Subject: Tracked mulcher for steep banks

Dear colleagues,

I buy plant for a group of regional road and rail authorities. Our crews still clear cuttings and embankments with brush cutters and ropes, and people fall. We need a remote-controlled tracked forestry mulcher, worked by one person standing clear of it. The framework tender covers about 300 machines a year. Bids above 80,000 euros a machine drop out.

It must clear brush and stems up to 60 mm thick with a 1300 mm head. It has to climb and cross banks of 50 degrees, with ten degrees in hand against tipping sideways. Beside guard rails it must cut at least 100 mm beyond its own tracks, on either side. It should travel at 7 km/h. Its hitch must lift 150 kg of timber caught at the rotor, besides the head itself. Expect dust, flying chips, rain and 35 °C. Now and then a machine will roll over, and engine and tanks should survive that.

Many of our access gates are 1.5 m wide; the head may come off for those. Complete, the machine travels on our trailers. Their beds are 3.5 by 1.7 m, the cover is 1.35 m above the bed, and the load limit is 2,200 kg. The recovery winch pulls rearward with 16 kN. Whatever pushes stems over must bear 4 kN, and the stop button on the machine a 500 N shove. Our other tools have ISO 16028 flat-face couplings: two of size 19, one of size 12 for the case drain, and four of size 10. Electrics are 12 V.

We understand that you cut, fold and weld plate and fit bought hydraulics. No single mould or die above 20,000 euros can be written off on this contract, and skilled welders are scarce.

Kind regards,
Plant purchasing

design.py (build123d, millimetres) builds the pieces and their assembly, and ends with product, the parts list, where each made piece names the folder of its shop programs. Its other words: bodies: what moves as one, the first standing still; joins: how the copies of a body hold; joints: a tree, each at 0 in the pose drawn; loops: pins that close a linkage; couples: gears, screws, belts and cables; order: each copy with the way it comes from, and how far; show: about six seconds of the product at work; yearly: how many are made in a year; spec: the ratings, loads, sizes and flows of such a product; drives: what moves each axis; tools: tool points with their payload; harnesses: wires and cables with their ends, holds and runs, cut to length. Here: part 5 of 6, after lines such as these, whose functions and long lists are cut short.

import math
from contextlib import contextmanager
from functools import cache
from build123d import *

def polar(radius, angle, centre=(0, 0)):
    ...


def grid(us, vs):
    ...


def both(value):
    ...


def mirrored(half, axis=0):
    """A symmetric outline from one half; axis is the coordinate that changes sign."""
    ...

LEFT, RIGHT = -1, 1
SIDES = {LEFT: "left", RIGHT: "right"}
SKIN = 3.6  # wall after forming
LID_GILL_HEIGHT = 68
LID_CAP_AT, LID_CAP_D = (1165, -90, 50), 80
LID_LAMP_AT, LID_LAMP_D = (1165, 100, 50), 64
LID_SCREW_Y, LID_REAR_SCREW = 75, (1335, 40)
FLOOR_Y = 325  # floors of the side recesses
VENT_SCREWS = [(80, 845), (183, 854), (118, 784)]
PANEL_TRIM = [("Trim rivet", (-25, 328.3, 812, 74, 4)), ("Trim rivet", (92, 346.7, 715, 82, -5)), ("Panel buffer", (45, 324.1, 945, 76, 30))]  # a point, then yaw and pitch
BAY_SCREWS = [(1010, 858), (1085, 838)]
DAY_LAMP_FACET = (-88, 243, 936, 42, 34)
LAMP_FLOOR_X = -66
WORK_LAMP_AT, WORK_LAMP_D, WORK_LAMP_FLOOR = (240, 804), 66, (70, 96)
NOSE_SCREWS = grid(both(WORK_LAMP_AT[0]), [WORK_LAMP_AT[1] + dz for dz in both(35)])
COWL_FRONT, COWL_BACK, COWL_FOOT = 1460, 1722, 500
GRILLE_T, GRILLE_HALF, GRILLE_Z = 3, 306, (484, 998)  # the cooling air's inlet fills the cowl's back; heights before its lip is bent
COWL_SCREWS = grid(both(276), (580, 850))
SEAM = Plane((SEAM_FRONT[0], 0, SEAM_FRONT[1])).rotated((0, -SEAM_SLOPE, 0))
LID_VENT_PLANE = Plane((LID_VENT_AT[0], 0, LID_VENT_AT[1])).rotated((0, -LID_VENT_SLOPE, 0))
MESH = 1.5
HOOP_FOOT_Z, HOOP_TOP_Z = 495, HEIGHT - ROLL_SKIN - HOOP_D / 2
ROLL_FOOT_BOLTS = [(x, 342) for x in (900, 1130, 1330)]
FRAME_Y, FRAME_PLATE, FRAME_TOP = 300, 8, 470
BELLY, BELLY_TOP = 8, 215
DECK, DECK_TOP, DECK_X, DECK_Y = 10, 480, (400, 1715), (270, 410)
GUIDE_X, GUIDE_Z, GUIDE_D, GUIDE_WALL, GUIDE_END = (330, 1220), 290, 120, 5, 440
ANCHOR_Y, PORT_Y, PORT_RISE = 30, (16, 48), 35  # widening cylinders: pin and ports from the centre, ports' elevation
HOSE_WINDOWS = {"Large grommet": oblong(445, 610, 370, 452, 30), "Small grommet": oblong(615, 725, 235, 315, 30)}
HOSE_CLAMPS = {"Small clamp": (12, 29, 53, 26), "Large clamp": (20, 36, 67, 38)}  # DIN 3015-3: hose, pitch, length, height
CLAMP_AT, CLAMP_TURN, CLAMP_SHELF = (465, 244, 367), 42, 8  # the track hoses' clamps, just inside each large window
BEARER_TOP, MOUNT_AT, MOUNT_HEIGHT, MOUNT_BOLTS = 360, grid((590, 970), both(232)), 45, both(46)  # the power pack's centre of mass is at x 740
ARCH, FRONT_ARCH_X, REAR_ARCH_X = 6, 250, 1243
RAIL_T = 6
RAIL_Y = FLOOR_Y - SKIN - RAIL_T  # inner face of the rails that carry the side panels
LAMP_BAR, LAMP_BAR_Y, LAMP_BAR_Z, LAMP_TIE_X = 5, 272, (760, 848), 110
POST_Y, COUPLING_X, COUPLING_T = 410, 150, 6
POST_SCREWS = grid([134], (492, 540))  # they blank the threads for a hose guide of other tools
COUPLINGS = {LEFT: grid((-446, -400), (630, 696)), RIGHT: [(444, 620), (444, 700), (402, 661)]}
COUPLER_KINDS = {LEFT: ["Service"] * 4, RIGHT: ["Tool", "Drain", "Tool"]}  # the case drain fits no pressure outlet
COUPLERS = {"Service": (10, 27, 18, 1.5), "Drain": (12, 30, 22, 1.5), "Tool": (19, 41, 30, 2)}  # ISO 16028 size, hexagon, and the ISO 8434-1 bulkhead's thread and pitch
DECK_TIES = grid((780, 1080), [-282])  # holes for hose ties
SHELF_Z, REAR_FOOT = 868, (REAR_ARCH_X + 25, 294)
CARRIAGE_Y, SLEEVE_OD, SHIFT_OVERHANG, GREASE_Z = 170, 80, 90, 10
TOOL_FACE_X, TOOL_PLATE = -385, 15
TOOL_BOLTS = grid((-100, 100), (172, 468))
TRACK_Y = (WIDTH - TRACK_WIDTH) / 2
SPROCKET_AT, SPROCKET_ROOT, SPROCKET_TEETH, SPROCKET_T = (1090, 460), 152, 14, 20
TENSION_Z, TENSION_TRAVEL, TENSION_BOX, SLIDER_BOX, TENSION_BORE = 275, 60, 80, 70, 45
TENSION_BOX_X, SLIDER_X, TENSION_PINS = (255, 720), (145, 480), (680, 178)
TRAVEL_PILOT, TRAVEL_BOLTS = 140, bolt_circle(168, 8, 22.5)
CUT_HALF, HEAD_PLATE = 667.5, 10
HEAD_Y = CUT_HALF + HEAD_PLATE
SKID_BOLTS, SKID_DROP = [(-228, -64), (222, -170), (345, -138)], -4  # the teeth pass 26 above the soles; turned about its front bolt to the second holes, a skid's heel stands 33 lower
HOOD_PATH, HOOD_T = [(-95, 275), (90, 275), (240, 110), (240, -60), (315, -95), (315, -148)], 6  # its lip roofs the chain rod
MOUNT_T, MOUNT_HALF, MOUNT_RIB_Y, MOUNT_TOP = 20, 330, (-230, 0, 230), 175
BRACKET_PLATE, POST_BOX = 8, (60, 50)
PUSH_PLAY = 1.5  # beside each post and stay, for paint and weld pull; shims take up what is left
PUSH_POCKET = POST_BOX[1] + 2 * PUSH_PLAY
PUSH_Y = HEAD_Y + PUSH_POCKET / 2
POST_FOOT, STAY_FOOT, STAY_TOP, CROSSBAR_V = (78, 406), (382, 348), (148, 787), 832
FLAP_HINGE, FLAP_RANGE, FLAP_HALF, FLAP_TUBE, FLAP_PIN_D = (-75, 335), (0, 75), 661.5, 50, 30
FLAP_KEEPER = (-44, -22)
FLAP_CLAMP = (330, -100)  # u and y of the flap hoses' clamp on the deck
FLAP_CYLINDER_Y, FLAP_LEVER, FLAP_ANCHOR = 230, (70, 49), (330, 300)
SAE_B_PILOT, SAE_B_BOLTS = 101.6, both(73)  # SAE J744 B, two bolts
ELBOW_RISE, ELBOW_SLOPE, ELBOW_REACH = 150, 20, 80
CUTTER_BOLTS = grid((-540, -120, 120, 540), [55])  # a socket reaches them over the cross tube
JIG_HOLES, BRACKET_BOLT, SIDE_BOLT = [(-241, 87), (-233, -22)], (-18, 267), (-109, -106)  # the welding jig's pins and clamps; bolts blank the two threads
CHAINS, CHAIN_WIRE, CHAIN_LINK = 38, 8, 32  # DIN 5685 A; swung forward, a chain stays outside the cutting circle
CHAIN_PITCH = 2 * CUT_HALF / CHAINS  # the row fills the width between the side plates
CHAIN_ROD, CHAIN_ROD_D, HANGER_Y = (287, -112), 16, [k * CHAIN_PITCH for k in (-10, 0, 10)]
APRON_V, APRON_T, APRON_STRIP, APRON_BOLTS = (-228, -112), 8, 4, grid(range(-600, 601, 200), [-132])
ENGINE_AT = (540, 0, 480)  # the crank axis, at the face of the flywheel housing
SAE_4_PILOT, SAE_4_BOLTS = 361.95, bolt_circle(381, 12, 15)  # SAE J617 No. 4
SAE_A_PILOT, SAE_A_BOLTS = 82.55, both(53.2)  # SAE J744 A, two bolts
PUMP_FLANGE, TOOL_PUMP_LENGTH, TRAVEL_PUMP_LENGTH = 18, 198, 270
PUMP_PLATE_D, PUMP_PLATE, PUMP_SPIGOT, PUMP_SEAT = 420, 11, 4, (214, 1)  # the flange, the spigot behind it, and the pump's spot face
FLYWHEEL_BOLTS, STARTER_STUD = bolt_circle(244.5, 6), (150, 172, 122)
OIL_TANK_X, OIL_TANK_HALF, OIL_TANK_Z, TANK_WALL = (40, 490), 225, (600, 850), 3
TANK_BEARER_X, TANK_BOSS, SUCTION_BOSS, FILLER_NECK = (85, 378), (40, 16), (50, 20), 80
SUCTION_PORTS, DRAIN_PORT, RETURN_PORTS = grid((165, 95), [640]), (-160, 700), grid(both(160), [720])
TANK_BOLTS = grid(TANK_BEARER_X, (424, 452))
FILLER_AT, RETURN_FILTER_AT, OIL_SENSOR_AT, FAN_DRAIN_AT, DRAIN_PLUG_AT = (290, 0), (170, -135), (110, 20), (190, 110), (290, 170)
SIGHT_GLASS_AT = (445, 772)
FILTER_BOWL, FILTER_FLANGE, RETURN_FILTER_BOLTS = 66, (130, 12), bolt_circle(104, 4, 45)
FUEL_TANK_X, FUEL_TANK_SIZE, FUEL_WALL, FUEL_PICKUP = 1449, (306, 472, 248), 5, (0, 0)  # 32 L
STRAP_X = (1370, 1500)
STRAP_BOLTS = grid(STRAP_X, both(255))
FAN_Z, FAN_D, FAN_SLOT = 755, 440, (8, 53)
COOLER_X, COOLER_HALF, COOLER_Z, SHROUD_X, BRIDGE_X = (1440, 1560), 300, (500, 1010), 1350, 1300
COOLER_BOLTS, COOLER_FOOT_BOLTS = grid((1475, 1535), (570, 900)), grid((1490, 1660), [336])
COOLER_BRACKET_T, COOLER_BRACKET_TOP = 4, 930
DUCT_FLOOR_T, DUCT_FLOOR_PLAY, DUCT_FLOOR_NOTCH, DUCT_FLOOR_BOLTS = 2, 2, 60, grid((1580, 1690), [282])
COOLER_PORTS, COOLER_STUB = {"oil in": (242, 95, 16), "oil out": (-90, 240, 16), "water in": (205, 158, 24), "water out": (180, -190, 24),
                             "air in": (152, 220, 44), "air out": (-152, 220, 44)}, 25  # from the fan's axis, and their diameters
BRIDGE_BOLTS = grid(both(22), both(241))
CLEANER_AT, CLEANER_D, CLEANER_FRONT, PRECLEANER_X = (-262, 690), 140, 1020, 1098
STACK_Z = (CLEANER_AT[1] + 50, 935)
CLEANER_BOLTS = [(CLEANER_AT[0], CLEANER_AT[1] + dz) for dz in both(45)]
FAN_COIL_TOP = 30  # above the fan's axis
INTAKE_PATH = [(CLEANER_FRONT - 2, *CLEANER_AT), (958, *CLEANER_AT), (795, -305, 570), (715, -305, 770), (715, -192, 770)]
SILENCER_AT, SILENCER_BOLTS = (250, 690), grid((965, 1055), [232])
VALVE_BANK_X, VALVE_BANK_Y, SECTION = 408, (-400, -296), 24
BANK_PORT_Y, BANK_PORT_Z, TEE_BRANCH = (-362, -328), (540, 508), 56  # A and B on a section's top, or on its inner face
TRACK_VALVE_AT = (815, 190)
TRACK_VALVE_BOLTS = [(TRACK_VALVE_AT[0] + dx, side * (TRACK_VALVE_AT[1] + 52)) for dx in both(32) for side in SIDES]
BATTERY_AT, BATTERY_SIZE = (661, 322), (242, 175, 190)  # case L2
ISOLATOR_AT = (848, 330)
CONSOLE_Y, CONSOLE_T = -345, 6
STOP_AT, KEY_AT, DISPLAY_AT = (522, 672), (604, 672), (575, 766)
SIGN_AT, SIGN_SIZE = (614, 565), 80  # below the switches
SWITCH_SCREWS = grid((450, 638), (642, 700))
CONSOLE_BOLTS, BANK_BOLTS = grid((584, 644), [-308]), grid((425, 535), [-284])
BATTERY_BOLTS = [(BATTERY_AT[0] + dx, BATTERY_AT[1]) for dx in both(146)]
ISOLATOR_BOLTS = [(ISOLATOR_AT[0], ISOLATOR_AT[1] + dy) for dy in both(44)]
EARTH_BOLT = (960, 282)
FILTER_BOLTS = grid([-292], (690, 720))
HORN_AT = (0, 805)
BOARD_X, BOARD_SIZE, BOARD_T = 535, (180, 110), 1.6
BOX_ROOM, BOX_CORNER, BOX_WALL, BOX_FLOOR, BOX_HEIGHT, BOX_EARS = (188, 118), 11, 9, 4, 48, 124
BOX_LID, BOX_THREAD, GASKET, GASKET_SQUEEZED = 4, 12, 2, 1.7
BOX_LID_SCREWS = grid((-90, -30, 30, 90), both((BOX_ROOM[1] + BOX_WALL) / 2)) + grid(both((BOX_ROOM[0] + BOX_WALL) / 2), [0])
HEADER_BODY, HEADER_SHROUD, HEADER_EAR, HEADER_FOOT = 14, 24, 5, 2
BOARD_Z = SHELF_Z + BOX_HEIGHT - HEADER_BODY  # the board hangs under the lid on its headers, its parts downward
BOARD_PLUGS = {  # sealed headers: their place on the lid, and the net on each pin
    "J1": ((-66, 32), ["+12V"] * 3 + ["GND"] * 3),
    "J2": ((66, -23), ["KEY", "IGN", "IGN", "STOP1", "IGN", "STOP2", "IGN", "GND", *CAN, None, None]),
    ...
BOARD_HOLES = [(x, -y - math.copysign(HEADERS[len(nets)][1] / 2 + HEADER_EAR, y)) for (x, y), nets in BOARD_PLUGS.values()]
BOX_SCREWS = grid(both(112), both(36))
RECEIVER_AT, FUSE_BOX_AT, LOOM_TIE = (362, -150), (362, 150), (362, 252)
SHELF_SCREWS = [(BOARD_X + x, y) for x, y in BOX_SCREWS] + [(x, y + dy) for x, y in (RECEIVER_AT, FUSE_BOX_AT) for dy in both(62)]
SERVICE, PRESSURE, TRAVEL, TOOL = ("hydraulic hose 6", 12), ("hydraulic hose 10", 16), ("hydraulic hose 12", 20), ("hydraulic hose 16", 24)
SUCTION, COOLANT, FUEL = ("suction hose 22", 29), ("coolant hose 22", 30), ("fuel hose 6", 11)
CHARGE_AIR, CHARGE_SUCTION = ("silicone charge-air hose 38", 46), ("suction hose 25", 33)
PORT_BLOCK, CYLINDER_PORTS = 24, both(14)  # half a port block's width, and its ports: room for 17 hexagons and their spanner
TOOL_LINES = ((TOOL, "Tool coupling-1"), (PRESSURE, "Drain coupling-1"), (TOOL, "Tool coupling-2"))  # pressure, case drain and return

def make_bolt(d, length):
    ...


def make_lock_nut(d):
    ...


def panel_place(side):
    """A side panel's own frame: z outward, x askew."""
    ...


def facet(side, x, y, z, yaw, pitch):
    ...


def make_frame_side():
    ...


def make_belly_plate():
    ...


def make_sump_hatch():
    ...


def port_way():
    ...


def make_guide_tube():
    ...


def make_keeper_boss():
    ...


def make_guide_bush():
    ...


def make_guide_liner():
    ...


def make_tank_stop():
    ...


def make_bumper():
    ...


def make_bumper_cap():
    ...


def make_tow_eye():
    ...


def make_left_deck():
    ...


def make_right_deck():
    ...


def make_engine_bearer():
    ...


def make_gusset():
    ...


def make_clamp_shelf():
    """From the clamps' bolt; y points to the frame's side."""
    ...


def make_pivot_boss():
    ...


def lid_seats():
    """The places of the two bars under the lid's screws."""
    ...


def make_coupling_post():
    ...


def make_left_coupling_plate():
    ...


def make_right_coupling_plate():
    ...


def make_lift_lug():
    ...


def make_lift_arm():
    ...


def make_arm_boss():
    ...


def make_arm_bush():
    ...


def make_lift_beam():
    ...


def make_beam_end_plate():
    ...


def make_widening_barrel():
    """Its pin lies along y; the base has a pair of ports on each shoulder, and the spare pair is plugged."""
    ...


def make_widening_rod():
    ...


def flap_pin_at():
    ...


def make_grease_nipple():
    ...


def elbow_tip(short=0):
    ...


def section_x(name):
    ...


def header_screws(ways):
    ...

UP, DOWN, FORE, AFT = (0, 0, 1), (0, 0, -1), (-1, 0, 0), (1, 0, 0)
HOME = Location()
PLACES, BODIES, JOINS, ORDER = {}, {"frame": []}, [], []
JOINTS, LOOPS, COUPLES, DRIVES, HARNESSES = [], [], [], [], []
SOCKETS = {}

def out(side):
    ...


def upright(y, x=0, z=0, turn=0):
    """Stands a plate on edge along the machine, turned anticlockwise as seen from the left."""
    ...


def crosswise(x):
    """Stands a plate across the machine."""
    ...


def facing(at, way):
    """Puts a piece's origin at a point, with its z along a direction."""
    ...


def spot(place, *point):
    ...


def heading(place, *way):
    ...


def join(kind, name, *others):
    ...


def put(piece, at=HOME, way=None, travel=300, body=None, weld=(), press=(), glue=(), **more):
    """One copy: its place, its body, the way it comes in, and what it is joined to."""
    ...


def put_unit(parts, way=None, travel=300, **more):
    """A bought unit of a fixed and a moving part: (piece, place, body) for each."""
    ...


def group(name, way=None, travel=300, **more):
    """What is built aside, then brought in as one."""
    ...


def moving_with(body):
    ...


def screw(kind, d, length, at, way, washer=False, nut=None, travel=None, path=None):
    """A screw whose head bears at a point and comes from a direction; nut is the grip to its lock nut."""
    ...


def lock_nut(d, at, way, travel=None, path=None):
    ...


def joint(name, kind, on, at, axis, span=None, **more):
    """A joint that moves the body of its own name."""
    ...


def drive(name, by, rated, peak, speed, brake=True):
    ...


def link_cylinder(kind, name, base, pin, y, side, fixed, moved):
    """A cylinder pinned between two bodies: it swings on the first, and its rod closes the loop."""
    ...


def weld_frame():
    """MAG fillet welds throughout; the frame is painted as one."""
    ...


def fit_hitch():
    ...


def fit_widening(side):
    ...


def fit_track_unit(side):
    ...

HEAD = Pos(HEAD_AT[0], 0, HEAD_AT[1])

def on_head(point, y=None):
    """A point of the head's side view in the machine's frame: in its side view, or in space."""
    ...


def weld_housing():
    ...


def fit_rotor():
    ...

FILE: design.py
def fit_flap():
    hinge = lambda y: HEAD * upright(y, *FLAP_HINGE)
    with group("flap", UP), moving_with("flap"):
        tube = put("Flap tube", hinge(0))
        put("Flap lever", hinge(FLAP_CYLINDER_Y), out(RIGHT), 500, weld=[tube])
        ends = [put("Flap end", hinge(side * (FLAP_HALF - 9)), out(side), weld=[tube]) for side in SIDES]
        put("Flap skin", hinge(0), (-0.28, 0, 0.96), weld=ends + [tube])
        put("Flap underside", hinge(0), (-0.8, 0, -0.6), weld=ends + [tube])
        for side in SIDES:
            put("Flap bush", facing(on_head(FLAP_HINGE, side * FLAP_HALF), out(side)), out(side))
    for side, hand in SIDES.items():
        with group(f"{hand} flag pin", out(side), 150):
            pin = put("Flap pin", facing(on_head(FLAP_HINGE, side * HEAD_Y), out(side)))
            put("Pin flag", hinge(side * (HEAD_Y + 3)), out(side), 50, weld=[pin])
        screw("Bolt", 10, 20, spot(hinge(side * (HEAD_Y + 6)), *FLAP_KEEPER, 0), out(side), washer=True)
    seat = HEAD * Pos(*FLAP_CLAMP, MOUNT_TOP + HOOD_T) * Rot(0, 0, 110)
    put("Small clamp", seat, UP)
    screw("Bolt", 8, 35, spot(seat, 0, 0, HOSE_CLAMPS["Small clamp"][3]), UP)
    joint("flap", "hinge", "side shift", on_head(FLAP_HINGE, 0), (0, -1, 0), FLAP_RANGE)
    drive("flap", link_cylinder("Flap", "flap", on_head(FLAP_ANCHOR), on_head(flap_pin_at()), FLAP_CYLINDER_Y, RIGHT, "side shift", "flap"), 850, 1080, 45)


def fit_push_frame():
    u, outer, inner = POST_FOOT[0], PUSH_Y + POST_BOX[1] / 2, PUSH_Y - POST_BOX[1] / 2
    with group("push frame", UP):
        bar = put("Crossbar", HEAD * upright(0, u, CROSSBAR_V))
        put("Push comb", HEAD * Pos(u, 0, CROSSBAR_V + 33), UP, weld=[bar])
        for side in SIDES:
            post = put("Push post", Pos(on_head(POST_FOOT, side * PUSH_Y)), DOWN, weld=[bar])
            put("Crush sleeve", HEAD * upright(side * PUSH_Y, *POST_FOOT), DOWN, 60, weld=[post])
            put("Horn plate", HEAD * upright(side * (outer + 4)), out(side), weld=[bar, post])
            put("Stay lug", HEAD * upright(side * (inner - PUSH_PLAY - 4)), AFT, 150, weld=[bar])
            put("Knee brace", HEAD * Pos(u - 20, side * inner, CROSSBAR_V - 30) * Rot(0, 0, 90 + 90 * side) * crosswise(0), FORE, weld=[bar, post])
    lean = math.degrees(math.atan2(STAY_TOP[0] - STAY_FOOT[0], STAY_TOP[1] - STAY_FOOT[1]))
    for side in SIDES:
        with group(f"{SIDES[side]} stay", (0.8, 0, 0.6)):
            place = Pos(on_head([(a + b) / 2 for a, b in zip(STAY_FOOT, STAY_TOP)], side * PUSH_Y)) * Rot(0, lean, 0)
            stay = put("Push stay", place)
            for at, way in ((STAY_FOOT, -1), (STAY_TOP, 1)):
                put("Crush sleeve", HEAD * upright(side * PUSH_Y, *at), heading(place, 0, 0, way), 60, weld=[stay])
        for at, back, gaps, way in ((POST_FOOT, HEAD_PLATE, 2, UP), (STAY_FOOT, HEAD_PLATE, 2, UP), (STAY_TOP, 8, 1, AFT)):
            for y in (inner - PUSH_PLAY, outer)[:gaps]:
                put("Shim", facing(on_head(at, side * y), out(side)), way, 80)
            grip = BRACKET_PLATE + POST_BOX[1] + gaps * PUSH_PLAY
            screw("Bolt", 20, 100, on_head(at, side * (inner - PUSH_PLAY + grip)), out(side), washer=True, nut=grip + back)


def fit_curtain():
    """Chains hang link against link under the hood's lip, and a rubber apron behind them stops the chips."""
    with group("chain curtain", DOWN, 300):
        bar = put("Chain rod", HEAD * upright(0, *CHAIN_ROD))
        for k in range(CHAINS):
            join("linked", put("Chain", HEAD * upright((k - (CHAINS - 1) / 2) * CHAIN_PITCH, *CHAIN_ROD), out(RIGHT), 1340), bar)
    for side in SIDES:
        screw("Bolt", 8, 25, on_head(CHAIN_ROD, side * HEAD_Y), out(side), washer=True)
    lip = HOOD_PATH[-1][0] + HOOD_T / 2
    put("Apron", HEAD * crosswise(lip + APRON_T / 2), DOWN, 200)
    put("Apron strip", HEAD * crosswise(lip + APRON_T + APRON_STRIP / 2), DOWN, 200)
    for y, v in APRON_BOLTS:
        screw("Bolt", 8, 20, on_head((lip + APRON_T + APRON_STRIP, v), y), AFT, path=[[30, 0, 0], [0, 0, -200]])


def fit_head():
    with moving_with("side shift"):
        with group("head", FORE, 500):
            weld_housing()
            put("Counter cutter", HEAD * crosswise(HOOD_PATH[2][0] - HOOD_T / 2 - 10), DOWN, 400)
            for y, v in CUTTER_BOLTS:
                screw("Bolt", 16, 25, on_head((HOOD_PATH[2][0] + HOOD_T / 2, v), y), AFT, travel=400)
            fit_rotor()
            fit_flap()
            fit_curtain()
            screw("Bolt", 10, 12, on_head(SIDE_BOLT, -HEAD_Y), out(LEFT), washer=True)
            for side, hand in SIDES.items():
                screw("Bolt", 8, 12, on_head(BRACKET_BOLT, side * (HEAD_Y + PUSH_POCKET + BRACKET_PLATE)), out(side))
                with group(f"{hand} skid", DOWN, 200):
                    sole = put("Skid sole", HEAD * upright(side * (HEAD_Y + 4)))
                    put("Skid flange", HEAD * upright(side * (HEAD_Y + 4)), UP, weld=[sole])
                for at in SKID_BOLTS:
                    screw("Bolt", 12, 20, on_head(at, side * (HEAD_Y + 8)), out(side), washer=True)
            fit_push_frame()
        for y, z in TOOL_BOLTS:
            screw("Bolt", 16, 35, (TOOL_FACE_X + TOOL_PLATE, y, z), AFT, washer=True)


PUMP_FACE = Location(Plane(ENGINE_AT, x_dir=(0, -1, 0), z_dir=FORE))


def fit_engine():
    for x, y in MOUNT_AT:
        put("Engine mount", Pos(x, y, BEARER_TOP), UP)
        for dx in MOUNT_BOLTS:
            screw("Bolt", 10, 16, (x + dx, y, BEARER_TOP + 4), UP)
    with group("power pack", UP, 900):
        put("Engine", Pos(ENGINE_AT))
        put("Main fuse", facing(Vector(ENGINE_AT) + Vector(STARTER_STUD), FORE), path=[[-14, 0, 0], [0, 200, 0]])
        put("Flywheel coupling", PUMP_FACE * Pos(0, 0, -40), FORE)
        for at in FLYWHEEL_BOLTS:
            screw("Bolt", 10, 25, spot(PUMP_FACE, *at, -30), FORE)
        put("Pump plate", PUMP_FACE, FORE)
        face = PUMP_FACE * Pos(0, 0, PUMP_PLATE - PUMP_SEAT[1])
        for at in SAE_4_BOLTS:
            screw("Bolt", 10, 30, spot(PUMP_FACE, *at, PUMP_PLATE), FORE)
        for name, bolts, size, length in (("Tool pump", SAE_B_BOLTS, (12, 30), TOOL_PUMP_LENGTH), ("Travel pump", SAE_B_BOLTS, (12, 35), TRAVEL_PUMP_LENGTH), ("Gear pump", SAE_A_BOLTS, (10, 35), 0)):
            put(name, face * Rot(0, 180, 0), FORE)
            for y in bolts:
                screw("Cap screw", *size, spot(face, 0, y, PUMP_FLANGE), FORE)
            face *= Pos(0, 0, length)
    for x, y in MOUNT_AT:
        screw("Bolt", 12, 30, (x, y, BEARER_TOP + MOUNT_HEIGHT + 14), UP, travel=110)


def fit_silencer():
    put("Silencer", HOME, out(RIGHT))
    for x, y in SILENCER_BOLTS:
        screw("Bolt", 8, 25, (x, y, 785), UP)


def fit_fuel_tank():
    top = Pos(FUEL_TANK_X, 0, BELLY_TOP + FUEL_TANK_SIZE[2])
    with group("fuel tank", UP, 500):
        tank = put("Fuel tank", Pos(FUEL_TANK_X, 0, BELLY_TOP))
        put("Fuel filler", HOME, AFT, weld=[tank])  # on a hot plate
    for x in STRAP_X:
        put("Tank strap", Pos(x, 0, BELLY_TOP), UP, 500)
    for x, y in STRAP_BOLTS:
        screw("Bolt", 8, 12, (x, y, BELLY_TOP + 2), UP, washer=True)
    put("Fuel pickup", top * Pos(*FUEL_PICKUP), UP, press=[tank])


def fit_hydraulics():
    (front, back), (low, high) = OIL_TANK_X, OIL_TANK_Z
    with group("oil tank", UP, 600):
        trough = put("Tank trough")
        face = put("Tank front", crosswise(front + 7.5), UP, weld=[trough])
        for at in SUCTION_PORTS:
            put("Suction pipe", Pos(front + 10, *at), UP, weld=[face])
        put("Tank baffle", upright(RETURN_FILTER_AT[1] + FILTER_BOWL / 2 + 8), UP, weld=[trough])
        rear = put("Tank end", crosswise(back - 7.5), UP, weld=[trough])
        top = put("Tank top", Pos(0, 0, high - 2.5), UP, weld=[trough, face, rear])
        for x in TANK_BEARER_X:
            put("Tank bearer", Pos(x, 0, 0), DOWN, weld=[trough])
        boss = "Tank boss", TANK_BOSS[1]
        ports = [("Tank union", facing((front + 5, *DRAIN_PORT), FORE), face, *boss), *(("Tank union", facing((back - 5, *at), AFT), rear, *boss) for at in RETURN_PORTS),
                 ("Tank union", Pos(*FAN_DRAIN_AT, high), top, *boss), ("Oil sensor", Pos(*OIL_SENSOR_AT, high), top, *boss), ("Drain plug", facing((*DRAIN_PLUG_AT, low), DOWN), trough, *boss),
                 ("Sight glass", upright(-OIL_TANK_HALF, *SIGHT_GLASS_AT), trough, *boss),
                 *(("Suction union", facing((front + 5, *at), FORE), face, "Suction boss", SUCTION_BOSS[1]) for at in SUCTION_PORTS),
                 (None, Pos(*FILLER_AT, high), top, "Filler neck", FILLER_NECK), ("Return filter", Pos(*RETURN_FILTER_AT, high), top, "Filter flange", FILTER_FLANGE[1])]
        for _, at, wall, seat, _ in ports:
            put(seat, at, heading(at, 0, 0, 1), 30, weld=[wall])
        for name, at, _, _, height in ports:
            if name:
                put(name, at * Pos(0, 0, height), heading(at, 0, 0, 1))
        for at in RETURN_FILTER_BOLTS:
            screw("Cap screw", 8, 20, spot(PLACES["Return filter"][0], *at, 10), UP)
    for side in SIDES:
        for x, z in TANK_BOLTS:
            screw("Bolt", 8, 16, (x, side * FRAME_Y, z), out(side))
    with group("valve bank", out(LEFT)):
        put("Valve bank", Pos(0, 0, DECK_TOP))
        for z in BANK_PORT_Z:
            put("Lift tee", facing((section_x("lift"), VALVE_BANK_Y[1], z), out(RIGHT)), out(RIGHT), 30)
    for x, y in BANK_BOLTS:
        screw("Cap screw", 8, 20, (x, y, DECK_TOP + 8), UP)


def fit_couplings():
    for side in SIDES:
        for (y, z), kind in zip(COUPLINGS[side], COUPLER_KINDS[side]):
            put(f"{kind} coupling", facing((COUPLING_X, y, z), FORE), FORE, 50)
            put(f"Bulkhead nut M{COUPLERS[kind][2]}", facing((COUPLING_X + COUPLING_T, y, z), AFT), AFT, 40)
        for x, z in POST_SCREWS:
            screw("Button screw", 6, 10, (x, side * (POST_Y + 6), z), out(side))


def fit_track_valves():
    for side in SIDES:
        put("Track valve", Pos(TRACK_VALVE_AT[0], side * TRACK_VALVE_AT[1], BELLY_TOP) * Rot(0, 0, 90 - 90 * side), UP)
    for x, y in TRACK_VALVE_BOLTS:
        screw("Bolt", 8, 16, (x, y, BELLY_TOP + 8), UP)


def fit_hose_guides():
    for side, wall in zip(SIDES, ("Frame side-1", "Frame side-2")):
        for name in HOSE_WINDOWS:
            put(name, upright(side * (FRAME_Y - FRAME_PLATE / 2)), out(side), 200, press=[wall])
        at = Pos(CLAMP_AT[0], side * CLAMP_AT[1], CLAMP_AT[2]) * Rot(0, 0, side * CLAMP_TURN)
        for name, (*_, height) in HOSE_CLAMPS.items():
            put(name, at, path=[[0, -side * 60, 0], [0, 0, 300]])
            at *= Pos(0, 0, height)
        screw("Bolt", 8, 80, at.position, UP)


def fit_cooling():
    put("Duct floor", path=[[-110, 0, 0], [0, 0, 700]])
    for x, y in mirrored(DUCT_FLOOR_BOLTS, 1):
        screw("Bolt", 8, 12, (x, y, DECK_TOP + DUCT_FLOOR_T), UP)
    with group("cooling pack", UP, 700):
        put("Cooler")
        with group("fan drive", FORE):
            put("Fan bridge", Pos(BRIDGE_X, 0, FAN_Z))
            place = Pos(0, 0, FAN_Z) * crosswise(BRIDGE_X)
            motor = put_unit([("Fan motor", place, "frame"), ("Fan", place, "fan")], AFT)
            for z in both(52):
                screw("Bolt", 8, 16, (BRIDGE_X - 5, 0, FAN_Z + z), FORE)
            for side in SIDES:
                put("Fan guard", Pos(0, 0, FAN_Z) * crosswise(SHROUD_X - MESH / 2) * Rot(0, 0, 90 - 90 * side), out(side))
        for y, z in BRIDGE_BOLTS:
            screw("Bolt", 8, 20, (SHROUD_X - MESH - 5, y, FAN_Z + z), FORE)
        for side, hand in SIDES.items():
            with group(f"{hand} cooler bracket", out(side)):
                bracket = put(f"{hand.title()} cooler bracket", upright(side * (COOLER_HALF + COOLER_BRACKET_T / 2)))
                for at in (at for at in COWL_SCREWS if at[0] * side > 0):
                    put("Clinch nut", facing((COWL_BACK - SKIN - COOLER_BRACKET_T, *at), FORE), FORE, 300, press=[bracket])
            for x, z in COOLER_BOLTS:
                screw("Bolt", 8, 20, (x, side * (COOLER_HALF + COOLER_BRACKET_T), z), out(side))
    for x, y in mirrored(COOLER_FOOT_BOLTS, 1):
        screw("Bolt", 8, 16, (x, y, DECK_TOP + COOLER_BRACKET_T), UP)
    joint("fan", "hinge", "frame", place.position, AFT)
    drive("fan", motor, 12, 20, 15600, brake=False)  # on the valve bank's carry-over, 24 L/min

def fit_hood_frame():
    with group("hood frame", UP, 800):
        front = put("Front arch", crosswise(FRONT_ARCH_X))
        rails = [put("Hood rail", upright(side * (RAIL_Y + RAIL_T / 2)), out(side), weld=[front]) for side in SIDES]
        rear = put("Rear arch", crosswise(REAR_ARCH_X), AFT, weld=rails)
        for name, seat, arch in zip(("Front lid bar", "Rear lid bar"), lid_seats(), (front, rear)):
            put(name, seat, FORE, weld=[arch])
        put("Lamp bar", HOME, FORE, weld=[front])
        put("Shelf", Pos(0, 0, SHELF_Z - RAIL_T / 2), UP, weld=rails)
        feet = [(at, arch) for side in SIDES for at, arch in ((facing((FRONT_ARCH_X, side * (FRAME_Y - FRAME_PLATE - 3), FRAME_TOP - 22), out(-side)), front), (Pos(REAR_FOOT[0], side * REAR_FOOT[1], DECK_TOP + 3), rear))]
        for at, arch in feet:
            put("Arch foot", at, DOWN, weld=[arch])
    for at, arch in feet:
        screw("Bolt", 8, 16, spot(at, 0, 0, 3), heading(at, 0, 0, 1), path=[list(heading(at, 0, 0, 20)), [45, 0, 0], [0, 0, 700]] if arch == front else None, washer=arch == rear)
    put("Oil cap", Pos(*FILLER_AT, OIL_TANK_Z[1] + FILLER_NECK), UP)
    put("Pressure filter", HOME, out(LEFT))
    for y, z in FILTER_BOLTS:
        screw("Bolt", 8, 20, (FRONT_ARCH_X - ARCH / 2, y, z), FORE)
    with group("air cleaner", out(LEFT)):
        cleaner = put("Air cleaner")
        with group("intake", FORE, 50):
            hose = put("Intake hose", press=[cleaner])
            way = (Vector(INTAKE_PATH[3]) - Vector(INTAKE_PATH[2])).normalized()
            join("clamp", put("Hose clip", facing(Vector(INTAKE_PATH[2]) + way * 75, way), along=hose), hose)
            for mouth, way in ((INTAKE_PATH[0], AFT), (INTAKE_PATH[-1], out(RIGHT))):
                join("clamp", put("Hose clip", facing(Vector(mouth) - Vector(way) * 10, way), way, 30), hose)
    join("press", hose, "Engine-1")
    for y, z in CLEANER_BOLTS:
        screw("Bolt", 8, 20, (REAR_ARCH_X + ARCH / 2, y, z), AFT)
    join("clamp", put("Stack clip", Pos(PRECLEANER_X, CLEANER_AT[0], STACK_Z[0] + 32), UP), cleaner)
    stack = put("Intake stack", Pos(PRECLEANER_X, CLEANER_AT[0], sum(STACK_Z) / 2), UP, press=[cleaner])
    with group("precleaner", UP):
        seat = Pos(PRECLEANER_X, CLEANER_AT[0], STACK_Z[1] - 30)
        join("clamp", put("Precleaner", seat, press=[stack]), put("Stack clip", seat * Pos(0, 0, 8), DOWN, 30))


def fit_deck_electrics():
    """Gives the frame's earth bolt."""
    put("Battery tray", Pos(*BATTERY_AT, DECK_TOP), UP)
    put("Battery", Pos(*BATTERY_AT, DECK_TOP + 2), UP)
    put("Battery strap", Pos(*BATTERY_AT, DECK_TOP + 2) * Rot(0, 0, 90), UP)
    put("Isolator", Pos(*ISOLATOR_AT, DECK_TOP), UP)
    with group("console", out(LEFT)):
        face, back = CONSOLE_Y - CONSOLE_T / 2, CONSOLE_Y + CONSOLE_T / 2
        put("Console", upright(CONSOLE_Y))
        put("Switch plate", upright(face - 1), out(LEFT))
        for x, z in SWITCH_SCREWS:
            screw("Button screw", 6, 8, (x, face - 2, z), out(LEFT))
        put("Stop collar", upright(face - 2, *STOP_AT), out(LEFT), 60)
        put("Rotor sign", upright(face - 0.5, *SIGN_AT), out(LEFT), 60, glue=["Console-1"])
        for name, at, under in (("Stop button", STOP_AT, 3), ("Key switch", KEY_AT, 2)):
            put(name, upright(face - under, *at), out(LEFT), 60)
            put("Panel nut", upright(face + 6, *at), out(RIGHT), 60)
        put("Display", upright(face, *DISPLAY_AT), out(LEFT))
        for dx in both(60):
            screw("Button screw", 6, 16, (DISPLAY_AT[0] + dx, back, DISPLAY_AT[1]), out(RIGHT))
    for places, t, length in ((BATTERY_BOLTS, 4, 16), (ISOLATOR_BOLTS, 6, 16), (CONSOLE_BOLTS, CONSOLE_T, 16)):
        for x, y in places:
            screw("Bolt", 8, length, (x, y, DECK_TOP + t), UP)
    return screw("Bolt", 8, 12, (*EARTH_BOLT, DECK_TOP), UP, washer=True)


def fit_controller():
    base = Pos(BOARD_X, 0, SHELF_Z)
    rim, hung = base * Pos(0, 0, BOX_HEIGHT), Pos(BOARD_X, 0, BOARD_Z) * Rot(180, 0, 0)
    top = GASKET_SQUEEZED + BOX_LID
    with group("controller", UP):
        put("Controller tray", base)
        with group("controller lid", UP):
            board = put("Controller board", hung)
            for ref, (at, nets) in BOARD_PLUGS.items():
                SOCKETS[ref] = put(f"Header DT{len(nets)}", rim * Pos(*at) * Rot(0, 0, 180 * (at[1] < 0)), UP, 60)
                join("solder", SOCKETS[ref], board)
            for at in BOARD_HOLES:
                screw("Button screw", 3, 6, spot(hung, *at, BOARD_T), DOWN)
            put("Controller gasket", rim, UP, 60)
            put("Controller lid", rim * Pos(0, 0, GASKET_SQUEEZED), UP, 60)
            for at, nets in BOARD_PLUGS.values():
                for hole in header_screws(len(nets)):
                    screw("Button screw", 3, 10, spot(rim * Pos(*at), *hole, top), UP, travel=40)
        for at in BOX_LID_SCREWS:
            screw("Button screw", 4, 16, spot(rim, *at, top), UP, travel=40)
    put("Receiver", Pos(*RECEIVER_AT, SHELF_Z), UP)
    put("Fuse box", Pos(*FUSE_BOX_AT, SHELF_Z), UP)
    for k, (x, y) in enumerate(SHELF_SCREWS):
        screw("Button screw", 6, 12, (x, y, SHELF_Z + (BOX_FLOOR if k < len(BOX_SCREWS) else 5)), UP)


def fit_nose():
    back = LAMP_FLOOR_X + SKIN + LAMP_BAR
    put("Horn", facing((back, *HORN_AT), AFT), AFT, 25)
    lock_nut(8, (back - LAMP_BAR, *HORN_AT), FORE)
    with group("nose", FORE):
        put("Nose")
        for seat in (facet(side, *DAY_LAMP_FACET) for side in SIDES):
            put("Day lamp", Location(seat), seat.z_dir, 60)
            lock_nut(16, seat.offset(-SKIN).origin, -seat.z_dir)
    for at in NOSE_SCREWS:
        screw("Button screw", 5, 10, (LAMP_FLOOR_X, *at), FORE, washer=True, travel=150)
    for y, z in grid(both(WORK_LAMP_AT[0]), WORK_LAMP_AT[1:]):
        put("Work lamp", facing((LAMP_FLOOR_X, y, z), FORE), FORE, 150)
        lock_nut(16, (back, y, z), AFT)


def fit_bodywork():
    for side, hand in SIDES.items():
        panel = put(f"{hand.title()} panel", panel_place(side), path=[[0, side * 19, 0], [0, 0, 150], [0, side * 400, 0]])
        for name, seat in PANEL_TRIM:
            put(name, Location(facet(side, *seat)), facet(side, *seat).z_dir, 30, press=[panel])
        put("Side grille", upright(side * (FLOOR_Y + MESH / 2)), out(side))
        for x, z in VENT_SCREWS + BAY_SCREWS:
            screw("Button screw", 6, 12, (x, side * (FLOOR_Y + MESH * ((x, z) in VENT_SCREWS)), z), out(side), washer=(x, z) in BAY_SCREWS)
    seam = Location(SEAM)
    with group("lid", UP):  # it lifts off after four screws, for oil, filters and fuses
        lid = put("Hood lid", seam)
        for side in SIDES:
            put("Gill grille", seam * Pos(0, 0, LID_GILL_HEIGHT + MESH / 2) * Rot(90 - 90 * side, 0, 0), SEAM.z_dir, glue=[lid])
        put("Lid bung", seam * Pos(LID_CAP_AT), SEAM.z_dir, press=[lid])
        put("Status lamp", seam * Pos(LID_LAMP_AT), SEAM.z_dir)
        lock_nut(16, spot(seam * Pos(LID_LAMP_AT), 0, 0, -SKIN), -SEAM.z_dir)
    put("Lid grille", seam * Location(LID_VENT_PLANE) * Pos(0, 0, MESH / 2), UP)
    for seat, grip in zip(lid_seats(), (SKIN + MESH, SKIN)):
        for y in both(LID_SCREW_Y):
            screw("Button screw", 6, 12, spot(seat, 0, y, 3 + grip), heading(seat, 0, 0, 1), washer=grip == SKIN)
    with group("roll bar", path=[[0, 0, 30], [1000, 0, 0]]):
        skin = put("Roll bar skin")
        hoops = [put(name, HOME, DOWN, 800, weld=[skin]) for name in ("Front hoop", "Rear hoop")]
        for side in SIDES:
            put("Roll bar foot", Pos(0, 0, (DECK_TOP + HOOP_FOOT_Z) / 2) * Rot(90 - 90 * side, 0, 0), DOWN, weld=hoops)
    for x, y in mirrored(ROLL_FOOT_BOLTS, 1):
        screw("Bolt", 12, 25, (x, y, FRAME_TOP), DOWN)
    put("Cooler baffle", HOME, UP, 700, glue=["Cooler-1", "Left cooler bracket-1", "Right cooler bracket-1"])  # heat-resistant contact adhesive
    put("Cowl", HOME, AFT)
    put("Rear grille", crosswise(COWL_BACK + GRILLE_T / 2), AFT)
    for y, z in COWL_SCREWS:
        screw("Button screw", 6, 16, (COWL_BACK + GRILLE_T, y, z), AFT)


# ======================================================================== Hoses and wiring
def last_fitted():
    return ORDER[-1]["put"][-1]


def rounded(vector):
    return [round(v, 3) + 0 for v in vector]


def end(on, at, way, by="fitting", **more):
    return {"on": on, "by": by, "at": rounded(at), "out": rounded(way), **more}


def tie(on, at, way):
    return {"tie": on, "at": list(at), "along": list(way)}


def fork(at, way):
    return {"at": list(at), "along": list(way)}


def hose(name, size, start, finish, *way, sleeved=None, **holds):
    """The way gives cut lengths, points and the names of holds in turn; sleeved names the end whose run to the clamp wears an abrasion sleeve."""
    run = ["a", *(list(p) if isinstance(p, tuple) else p for p in way), "b"]
    runs = [run]
    if sleeved:
        k = run.index("clamp")
        runs = [covered(*part, cover="sleeve") if sleeved in part else part for part in (run[:k + 1], run[k:])]
    HARNESSES.append({"name": name, "after": last_fitted(), "ends": {"a": start, "b": finish}, "holds": holds, "runs": runs, "cables": [hose_between("a", "b", size)]})


def clamped(piece, k, hand):
    """One of the two seats of a twin clamp."""
    place, (_, pitch, _, height) = PLACES[piece][k - 1], HOSE_CLAMPS[piece]
    return {"by": f"{piece}-{k}", "at": rounded(spot(place, 0, hand * pitch / 2, height / 2)), "along": rounded(heading(place, 1, 0, 0))}


def hose_between(start, finish, size):
    return {"kind": f"black {size[0]}", "d": size[1], "from": start, "to": finish}


def loom(name, ends, holds, runs, wires):
    HARNESSES.append({"name": name, "after": last_fitted(), "ends": ends, "holds": holds, "runs": runs, "wires": wires})


def bank_port(section, z):
    return end("Valve bank-1", (section_x(section), VALVE_BANK_Y[1], z), out(RIGHT))


def bank_top(section, y, by="fitting"):
    return end("Valve bank-1", (section_x(section), y, DECK_TOP + 100), UP, by)


def cooler_port(name):
    y, z, _ = COOLER_PORTS[name]
    return SHROUD_X - COOLER_STUB, y, FAN_Z + z


def tank_union(k, way):
    return end(f"Tank union-{k}", spot(PLACES["Tank union"][k - 1], 0, 0, 17) + Vector(way) * 13, way)


def suction_union(k):
    return end(f"Suction union-{k}", spot(PLACES["Suction union"][k - 1], 0, 0, 29) + Vector(DOWN) * 20, DOWN)


def pipe_undercarriage(side):
    """The motor's four hoses are clamped inside the frame and pass a lined window; only their sleeved outer loops follow the widening."""
    hand, k, (valve_x, valve_y) = SIDES[side].title(), 1 + (side == RIGHT), TRACK_VALVE_AT
    at, valve = lambda x, y, z: (x, side * y, z), f"Track valve-{k}"
    for line, port, y in zip("AB", PORT_Y, (valve_y - 25, valve_y)):
        for tube, (name, x, toward, length, lead) in enumerate((("front", GUIDE_X[0], 1, 475, at(540, y - 55, 262)), ("rear", GUIDE_X[1], -1, 425, at(1075, y - 30, 300)))):
            way = Vector(toward * port_way().X, 0, port_way().Z)
            hose(f"{hand} {name} widening {line}", SERVICE, end(f"Widening barrel-{2 * k - 1 + tube}", Vector(at(x, port, GUIDE_Z)) + way * 42, way),
                 end(valve, at(valve_x - toward * 45, y, 238), (-toward, 0, 0)), length, lead)
    hose(f"{hand} tension", SERVICE, end(valve, at(valve_x - 45, valve_y + 25, 265), FORE), end(f"Tension barrel-{k}", at(TENSION_PINS[0] + 32, TRACK_Y, TENSION_Z), AFT), 660,
         at(660, 290, 275), at(760, 375, 275), at(870, 460, 280), at(800, 550, 275))
    motor_port = lambda angle: end(f"Travel motor-{k}", at(polar(TRAVEL_PILOT / 2, angle, SPROCKET_AT)[0], 429, polar(TRAVEL_PILOT / 2, angle, SPROCKET_AT)[1]), FORE)
    for line, y, z, seat, angle, lengths in (("A", 88, 456, -1, 240, (295, 770)), ("B", 108, 494, 1, 205, (290, 730))):
        hose(f"{hand} travel {line}", TRAVEL, end("Travel pump-1", at(247, y, z), AFT), motor_port(angle), lengths[0], "clamp", lengths[1], at(780, 392 - 8 * seat, 345 + 20 * seat),
             sleeved="b", clamp=clamped("Large clamp", k, side * seat))
    for line, y, seat, angle, lengths in (("motor drain", 80, -1, 168, (345, 735)), ("brake release", 108, 1, 150, (325, 740))):
        hose(f"{hand} {line}", SERVICE, end("Travel pump-1", at(224, y, 438), DOWN), motor_port(angle), lengths[0], "clamp", lengths[1], at(800, 365 + 10 * seat, 370),
             sleeved="b", clamp=clamped("Small clamp", k, side * seat))


# Oil: the gear pump and the charge pump each draw 23 L/min from the middle of the tank's floor, 160 above them, at 1.0 and 0.8 m/s.
# The gear pump feeds the valve bank through the pressure filter. Side shift, flap and each track have a spool; both lift cylinders are teed to one.
# Its load checks hold the head, and its float position opens them and both lines to the tank, so that the head rides on its skids.
# The bank's carry-over passes the fan motor's reversing valve, the cooler and the return filter; the bank's return goes to the tank.
# The charge pump tops up the three closed loops through its own filter and releases the track brakes. All cases drain to the tank.
# Air: precleaner, cleaner, compressor, intercooler, inlet manifold; then turbine and silencer.
# Cooling air: in at the rear grille, through cooler and fan, and out at the open sides of the engine bay.
def pipe_carrier():
    valve_x, valve_y = TRACK_VALVE_AT
    for side in SIDES:
        pipe_undercarriage(side)
    for k, (line, dy, z, tee) in enumerate(zip("AB", CYLINDER_PORTS, BANK_PORT_Z, PLACES["Lift tee"])):
        left, right = (end(f"Lift barrel-{n}", spot(place, 47, dy, 110), heading(place, 0, 0, 1)) for n, place in enumerate(PLACES["Lift barrel"], 1))
        hose(f"Left lift {line}", SERVICE, left, end(f"Lift tee-{k + 1}", spot(tee, -20, 0, TEE_BRANCH), FORE), (510, 490)[k], (150, -300, 508 + dy), (250, -215, z))
        hose(f"Right lift {line}", SERVICE, right, end(f"Lift tee-{k + 1}", spot(tee, 0, 0, TEE_BRANCH + 20), out(RIGHT)), (960, 945)[k],
             (140, 300, 512 + dy), (130 + dy, 100, 578), (200, -140 + dy, 580), (400, -160, z + 10))
        y = valve_y - 25 * k
        hose(f"Left track {line}", SERVICE, bank_port("left track", z), end("Track valve-1", (valve_x + 30, -y - 10, BELLY_TOP + 62), UP), (515, 490)[k], (620, -232, z - 10), (780, -y - 10, z - 70))
        hose(f"Right track {line}", SERVICE, bank_port("right track", z), end("Track valve-2", (valve_x - 45, y, 265), FORE), (840, 815)[k], (508, -140 - 25 * k, 440), (490 - 20 * k, 0, 245), (620, y - 20, 262))
    hose("Suction", SUCTION, suction_union(1), end("Gear pump-1", (0, 50, 480), out(RIGHT)), 210)
    hose("Charge", CHARGE_SUCTION, suction_union(2), end("Travel pump-1", (202, 97, 475), FORE), 295)
    for name, side in (("Tool pump charge", RIGHT), ("Tool pump drain", LEFT)):
        hose(name, PRESSURE, end("Travel pump-1", (260, side * 68, 505), out(side)), end("Tool pump-1", (382, side * 68, 505), out(side)), 215, (321, side * 145, 505))
    hose("Pump drain", PRESSURE, end("Travel pump-1", (110, -68, 500), out(LEFT)), tank_union(1, DOWN), 280)
    hose("Valve return", PRESSURE, bank_top("left track", -312), tank_union(2, out(LEFT)), 230)
    hose("Hot charge air", CHARGE_AIR, end("Engine-1", (910, 190, 881), (0.6, 0, 0.8)), end("Cooler-1", cooler_port("air in"), FORE), 460)
    hose("Cooled charge air", CHARGE_AIR, end("Cooler-1", cooler_port("air out"), FORE), end("Engine-1", (900, -152, 818), (0.7, 0, 0.7)), 480)
    hose("Pump to filter", PRESSURE, end("Gear pump-1", (5, -50, 490), out(LEFT)), end("Pressure filter-1", (253, -247, 705), FORE), 525, (10, -200, 560), (70, -250, 680))
    hose("Filter to valves", PRESSURE, end("Pressure filter-1", (338, -305, 700), AFT), bank_top("inlet", -312), 166)
    hose("Fan feed", PRESSURE, end("Valve bank-1", (552, -310, 520), AFT), end("Fan motor-1", (1272, -35, FAN_Z), out(LEFT)),
         245, "front", 310, "rear", 505, (1230, -185, 540), (1272, -150, 680), **{name: tie("Left deck-1", (x, y + 4, DECK_TOP + 9), AFT) for name, (x, y) in zip(("front", "rear"), DECK_TIES)})
    hose("Fan to cooler", PRESSURE, end("Fan motor-1", (1272, 35, FAN_Z), out(RIGHT)), end("Cooler-1", cooler_port("oil in"), FORE), 280, (1255, 170, 790))
    hose("Oil return", PRESSURE, end("Cooler-1", cooler_port("oil out"), FORE), end("Return filter-1", spot(PLACES["Return filter"][0], 52, 0, 36), AFT), 1160, (1100, -80, 995), (720, -85, 990), (560, -88, 940), (350, -90, 935))
    hose("Fan drain", SERVICE, end("Fan motor-1", (BRIDGE_X - 80, 18, FAN_Z), FORE), tank_union(4, AFT), 1205, (1165, 45, 860), (1060, 60, 975), (720, 85, 985), (560, 88, 935), (350, 82, 900))
    hose("Top water", COOLANT, end("Engine-1", (1096, 96, 845), (0.7, 0.5, 0.5)), end("Cooler-1", cooler_port("water in"), FORE), 280)
    hose("Bottom water", COOLANT, end("Engine-1", (1130, 110, 580), AFT), end("Cooler-1", cooler_port("water out"), FORE), 214)


def pipe_fuel():
    for line, dy, y in (("feed", -7, -105), ("return", 7, -85)):
        hose(f"Fuel {line}", FUEL, end("Fuel pickup-1", spot(PLACES["Fuel pickup"][0], -14.5, dy, 14), FORE), end("Engine-1", (1130, y, 470), AFT), 335)


def pipe_couplings():
    back = COUPLING_X + 34
    for k, ((y, z), (port, section), length) in enumerate(zip(COUPLINGS[LEFT], grid(BANK_PORT_Y, ("side shift", "flap")), (320, 365, 320, 365)), 1):
        hose(f"Service {k}", SERVICE, bank_top(section, port), end(f"Service coupling-{k}", (back, y, z), AFT), length)
    sources = [end("Tool pump-1", (420, 125, 462), out(RIGHT)), tank_union(3, out(RIGHT)), end("Tool pump-1", (420, 125, 502), out(RIGHT))]
    for k, ((y, z), (size, coupler), source, length, lead) in enumerate(zip(COUPLINGS[RIGHT], TOOL_LINES, sources, (553, 535, 498), ((440, 330, 525), (470, 360, 710), (425, 290, 580))), 1):
        hose(f"Tool feed {k}", size, source, end(coupler, (back, y, z), AFT), length, lead)


def pipe_head():
    tip, flap = COUPLING_X - 195, PLACES["Flap barrel"][0]
    for line, k, port, seat, lengths in zip("AB", (1, 3), CYLINDER_PORTS, (1, -1), ((1130, 400), (1040, 390))):  # the flap's hoses reach the head at full shift in its outer bolt holes
        hose(f"Side shift {line}", SERVICE, end(f"Service coupling-{k}", (tip, *COUPLINGS[LEFT][k - 1]), FORE), end("Shift barrel-1", spot(PLACES["Shift barrel"][0], -port, 45, -SHIFT_OVERHANG - 12.5), UP), 525, (-260, port - 490, 620))
        hose(f"Flap {line}", SERVICE, end(f"Service coupling-{k + 1}", (tip, *COUPLINGS[LEFT][k]), FORE), end("Flap barrel-1", spot(flap, 40, -PORT_BLOCK, 85 - port), out(LEFT)),
             lengths[0], (-330, port - 420, 720), (port - 500, -300, 590), "clamp", lengths[1], sleeved="a", clamp=clamped("Small clamp", 3, seat))
    ends, runs = {}, [covered("carrier", 1162, [-560, 420, 760], [-780, 200, 745], [-720, -137.5, 755], "motor", cover="spiral")]
    for k, (at, elbow, tails) in enumerate(zip(COUPLINGS[RIGHT], PLACES["Hose elbow"], ((243, 182), (200, 240), (219, 191))), 1):
        ends[f"a{k}"] = end(TOOL_LINES[k - 1][1], (tip, *at), FORE)
        ends[f"b{k}"] = end(f"Hose elbow-{k}", spot(elbow, *elbow_tip()), heading(elbow, 0, *polar(1, ELBOW_SLOPE)))
        runs += [[f"a{k}", tails[0], "carrier"], ["motor", tails[1], f"b{k}"]]
    HARNESSES.append({"name": "Rotor drive", "after": last_fitted(), "ends": ends, "runs": runs, "cables": [hose_between(f"a{k}", f"b{k}", size) for k, (size, _) in enumerate(TOOL_LINES, 1)],
                      "holds": {"carrier": fork((-225, 432, 760), (-0.8, 0, 0.6)), "motor": fork((-655, -267.5, 745), (0.35, -0.93, -0.1))}})


def board_end(ref):
    (x, y), nets = BOARD_PLUGS[ref]
    return end(SOCKETS[ref], (BOARD_X + x, y, SHELF_Z + BOX_HEIGHT + HEADER_SHROUD), UP, f"Deutsch {len(nets)}", row=[0, 1, 0], keyed="headers of one size have different keyways")


def board_wires(ref, unit, pins, size="0.5 mm2", amps=0.3):
    """Wires from pins of a header to pins 1, 2 and so on of a unit."""
    colours = {"+12V": "red", "LAMPS": "red", "KEY": "red", "GND": "black", "IGN": "orange", "SAFE": "violet", "CANH": "yellow", "CANL": "green"}
    return [[net, f"ctl.{pin}", f"{unit}.{k}", f"{size} {colours.get(net, 'white')}", amps] for k, pin in enumerate(pins, 1) for net in [BOARD_PLUGS[ref][1][pin - 1]]]


def covered(*via, cover="braid"):
    return {"via": list(via), "cover": cover}


# Rails: BAT, 12 V from the 60 Ah battery and the 40 A alternator, passes the isolator to the starter, and the 30 A main fuse to the fuse box.
# The engine's control unit takes its supply at the starter, and cranks on a CAN message from the radio.
# +12V, 14.3 A and fused 20 A, reaches the board at J1; the board's own fuses reset themselves, so its case stays shut.
# LAMPS, 6.4 A and fused 8 A, feeds lamps and horn (J7), the warning lamp (J8) and the fan's reversing valve (J4).
# IGN, fused 3 A and switched by the key (J2), feeds the logic, the display (J2) and the radio receiver (J3).
# SAFE, 6.2 A and fused 8 A, passes two force-guided relays in series. Each has its own channel through the stop button (J2) and the receiver (J3);
# the processor reads both channels and both relays, and can drop them. SAFE feeds the current-sensing high-side switches of the travel and
# rotor pump coils and the brake release (J6), the CAN valve bank for lift, side shift, flap and tracks (J5), and the engine's run input (J4).
def wire_carrier(earth_bolt):
    (x, y), top, (ix, iy) = BATTERY_AT, DECK_TOP + BATTERY_SIZE[2] + 20, ISOLATOR_AT
    stud = lambda on, at, way, axis=UP: end(on, at, way, "ring M8", row=list(axis))
    loom("Battery lead", {"plus": stud("Battery-1", (x + 95, y - 60, top), (0.6, 0.8, 0)), "in": stud("Isolator-1", (ix, iy + 16, DECK_TOP + 74), out(RIGHT))}, {},
         [["plus", 240, [800, 335, 670], [825, 385, 600], "in"]], [["BAT", "plus.1", "in.1", "25 mm2 red", 60]])
    loom("Starter lead", {"out": stud("Isolator-1", (ix, iy - 16, DECK_TOP + 74), out(LEFT)), "starter": stud("Engine-1", (810, 172, 602), out(RIGHT), AFT)}, {},
         [["out", 140, "starter"]], [["BAT", "out.1", "starter.1", "25 mm2 red", 60]])
    loom("Earth lead", {"minus": stud("Battery-1", (x - 95, y - 60, top), out(LEFT)), "block": stud("Engine-1", (690, 135, 690), FORE, out(RIGHT))}, {},
         [["minus", 180, "block"]], [["GND", "minus.1", "block.1", "25 mm2 black", 60]])
    loom("Frame earth", {"block": stud("Engine-1", (EARTH_BOLT[0], 135, 590), DOWN, out(RIGHT)), "frame": stud(earth_bolt, (*EARTH_BOLT, DECK_TOP + 7), out(LEFT))}, {},
         [["block", 180, "frame"]], [["GND", "block.1", "frame.1", "25 mm2 black", 1]])
    loom("Fuse box feed", {"starter": stud("Main fuse-1", spot(PLACES["Main fuse"][0], 0, 0, 30), UP, FORE), "block": stud("Engine-1", (675, 80, 780), out(RIGHT), FORE),
                           "fuses": end("Fuse box-1", (FUSE_BOX_AT[0] + 38, FUSE_BOX_AT[1] + 25, SHELF_Z + 25), AFT, "Powerpole 2")}, {"y": fork((620, 190, 830), (-0.7, 0, 0.7))},
         [["starter", 240, "y"], ["block", 135, "y"], covered("y", 230, "fuses")], [["BAT", "starter.1", "fuses.1", "6 mm2 red", 14.3], ["GND", "block.1", "fuses.2", "6 mm2 black", 14.3]])
    for name, ref, unit, size, amps, way_there in (
            ("Board supply", "J1", end("Fuse box-1", (*FUSE_BOX_AT, SHELF_Z + 56), UP, "Deutsch 6"), "1 mm2", 4.8, [210]),
            ("Receiver loom", "J3", end("Receiver-1", (RECEIVER_AT[0] + 15, RECEIVER_AT[1] - 15, SHELF_Z + 50), UP, "Deutsch 8"), "0.5 mm2", 0.3, [220]),
            ("Valve loom", "J5", bank_top("lift", -312, "Deutsch 4"), "0.75 mm2", 1.5, [575, [510, -100, 1010], [505, -190, 900], [500, -260, 720]])):
        loom(name, {"ctl": board_end(ref), "unit": unit}, {}, [covered("ctl", *way_there, "unit", cover="braid" if ref == "J1" else "twisted")],
             board_wires(ref, "unit", range(1, len(BOARD_PLUGS[ref][1]) + 1), size, amps))
    loom("Engine loom", {"ctl": board_end("J4"), "unit": end("Engine-1", (675, 0, 800), FORE, "Deutsch 4"), "fan": end("Fan motor-1", (BRIDGE_X - 62, 0, FAN_Z + FAN_COIL_TOP), UP, "Deutsch 2")}, {},
         [covered("ctl", 425, [601, 90, 1010], [598, 125, 900], [590, 70, 815], "unit", cover="twisted"), covered("ctl", 810, [720, 20, 1020], [1150, 0, 980], "fan", cover="conduit 7")],
         board_wires("J4", "unit", range(1, 5), "0.75 mm2", 0.1) + board_wires("J4", "fan", (5, 6), "0.75 mm2", 1.5))
    back = CONSOLE_Y - CONSOLE_T / 2
    loom("Console loom", {"ctl": board_end("J2"), "key": end("Key switch-1", (KEY_AT[0], back + 38, KEY_AT[1]), out(RIGHT), "screw"),
                          "stop": end("Stop button-1", (STOP_AT[0], back + 38, STOP_AT[1]), out(RIGHT), "screw", pitch=4.5), "display": end("Display-1", (DISPLAY_AT[0], back + 12, DISPLAY_AT[1]), out(RIGHT), "Deutsch 4")},
         {"y": fork((585, -235, 820), DOWN)}, [covered("ctl", 375, [598, -100, 1020], "y", cover="twisted"), covered("y", 100, "display", cover="twisted"), ["y", 190, "key"], ["y", 205, "stop"]],
         board_wires("J2", "key", (1, 2), amps=1) + board_wires("J2", "stop", range(3, 7)) + board_wires("J2", "display", range(7, 11)))
    loom("Pump loom", {"ctl": board_end("J6"), "tool": end("Tool pump-1", (420, -67, 546), out(LEFT), "Deutsch 2"), "travel": end("Travel pump-1", (230, -67, 546), out(LEFT), "Deutsch 6")},
         {"y": fork((475, -125, 570), FORE)}, [covered("ctl", 580, [557, -80, 1015], [545, -125, 880], [535, -115, 700], [512, -125, 620], "y"), covered("y", 80, "tool"), covered("y", 270, [300, -125, 560], "travel")],
         board_wires("J6", "travel", range(1, 7), "0.75 mm2", 3.4) + board_wires("J6", "tool", (7, 8), "0.75 mm2", 1.2))


def wire_lamps():
    ends, runs, wires = {"ctl": board_end("J7")}, [covered("ctl", 435, [513, 95, 1020], [490, 220, 910], "shelf"), covered("shelf", 265, "bar")], []
    for k, (side, hand) in enumerate(SIDES.items(), 1):
        seat, (to_work, to_day) = facet(side, *DAY_LAMP_FACET), ([625, [15, 200, 860], [15, -150, 860]], 590) if side == LEFT else ([145], 210)
        ends[f"{hand}_work"] = end(f"Work lamp-{k}", (LAMP_FLOOR_X + 30, side * WORK_LAMP_AT[0], WORK_LAMP_AT[1]), AFT, "Superseal 2")
        ends[f"{hand}_day"] = end(f"Day lamp-{k}", seat.offset(-30).origin, -seat.z_dir, "Superseal 2", keyed="a white band")
        runs += [covered("bar", *to_work, f"{hand}_work", cover="sleeve"), covered("bar", to_day, f"{hand}_day", cover="sleeve")]
        wires += board_wires("J7", f"{hand}_work", (k, 6 + k), "0.75 mm2", 1) + board_wires("J7", f"{hand}_day", (2 + k, 8 + k), "0.75 mm2")
    ends["horn"] = end("Horn-1", (LAMP_FLOOR_X + SKIN + LAMP_BAR + 36, *HORN_AT), AFT, "spade 6.3", pitch=12)
    ends["oil"] = end("Oil sensor-1", (*OIL_SENSOR_AT, OIL_TANK_Z[1] + TANK_BOSS[1] + 38), UP, "Deutsch 2")
    loom("Lamp loom", ends, {"shelf": tie("Shelf-1", (LOOM_TIE[0], LOOM_TIE[1], SHELF_Z + 6), FORE), "bar": tie("Lamp bar-1", (LAMP_TIE_X, LAMP_BAR_Y, LAMP_BAR_Z[1] + 6), FORE)},
         runs + [covered("bar", 360, [15, 180, 850], "horn", cover="sleeve"), covered("shelf", 425, [200, 120, 975], "oil", cover="sleeve")],
         wires + board_wires("J7", "horn", (5, 11), "0.75 mm2", 2) + board_wires("J7", "oil", (12, 6), amps=0.01))


def wire_lid():
    stem = spot(PLACES["Status lamp"][0], 0, 0, -30)
    loom("Warning lamp lead", {"ctl": {**board_end("J8"), "after": "Fuse box-1"}, "lamp": end("Status lamp-1", stem, -SEAM.z_dir, "Superseal 2")}, {"rail": tie("Hood rail-2", (700, RAIL_Y - 4, 880), AFT)},
         [covered("ctl", 410, [560, 100, 1010], "rail", cover="sleeve"), covered("rail", 500, [900, 230, 1000], "lamp", cover="sleeve")], board_wires("J8", "lamp", (1, 2), "0.75 mm2"))


weld_frame()
for unit_side in SIDES:
    fit_widening(unit_side)
fit_hitch()
fit_track_valves()
fit_hose_guides()
fit_fuel_tank()
fit_engine()
pipe_fuel()
fit_hydraulics()
frame_earth = fit_deck_electrics()
fit_silencer()
fit_cooling()
fit_hood_frame()
fit_controller()
for unit_side in SIDES:
    fit_track_unit(unit_side)
pipe_carrier()
wire_carrier(frame_earth)
fit_nose()
wire_lamps()
fit_bodywork()
wire_lid()
fit_couplings()
pipe_couplings()
fit_head()
pipe_head()


def working(stage, seconds, travel, moves):
    return {"move": {"rotor": 720 * stage, "fan": 720 * stage, "left sprocket": travel, "right sprocket": travel, **moves}, "seconds": seconds, "steady": True}


def copies(piece, shape):
    return [shape.moved(at) for at in PLACES[piece]]


if __name__ == "__main__":
    assembly = Compound(children=[
        *copies("Belly plate", make_belly_plate()),  # Belly plate
        *copies("Frame side", make_frame_side()),  # Frame side
        *copies("Guide tube", make_guide_tube()),  # Guide tube

        *copies("Keeper boss", make_keeper_boss()),  # Keeper boss
        *copies("Bumper", make_bumper()),  # Bumper
        *copies("Bumper cap", make_bumper_cap()),  # Bumper cap
        *copies("Tow eye", make_tow_eye()),  # Tow eye
        *copies("Engine bearer", make_engine_bearer()),  # Engine bearer
        *copies("Gusset", make_gusset()),  # Gusset
        *copies("Pivot boss", make_pivot_boss()),  # Pivot boss
        *copies("Lift lug", make_lift_lug()),  # Lift lug
        *copies("Coupling post", make_coupling_post()),  # Coupling post
        *copies("Left coupling plate", make_left_coupling_plate()),  # Left coupling plate
        *copies("Clamp shelf", make_clamp_shelf()),  # Clamp shelf
        *copies("Left deck", make_left_deck()),  # Left deck
        *copies("Tank stop", make_tank_stop()),  # Tank stop
        *copies("Right coupling plate", make_right_coupling_plate()),  # Right coupling plate
        *copies("Right deck", make_right_deck()),  # Right deck
        *copies("Sump hatch", make_sump_hatch()),  # Sump hatch
        *copies("Bolt M8x16", make_bolt(8, 16)),  # Bolt M8x16
        *copies("Widening barrel", make_widening_barrel()),  # Widening barrel
        *copies("Widening rod", make_widening_rod()),  # Widening rod
        *copies("Bolt M16x150", make_bolt(16, 150)),  # Bolt M16x150
        *copies("Lock nut M16", make_lock_nut(16)),  # Lock nut M16
        *copies("Guide liner", make_guide_liner()),  # Guide liner
        *copies("Guide bush", make_guide_bush()),  # Guide bush
        *copies("Bolt M12x25", make_bolt(12, 25)),  # Bolt M12x25
        *copies("Lift beam", make_lift_beam()),  # Lift beam
        *copies("Beam end plate", make_beam_end_plate()),  # Beam end plate
        *copies("Lift arm", make_lift_arm()),  # Lift arm
        *copies("Arm boss", make_arm_boss()),  # Arm boss
        *copies("Arm bush", make_arm_bush()),  # Arm bush
        *copies("Grease nipple", make_grease_nipple()),  # Grease nipple
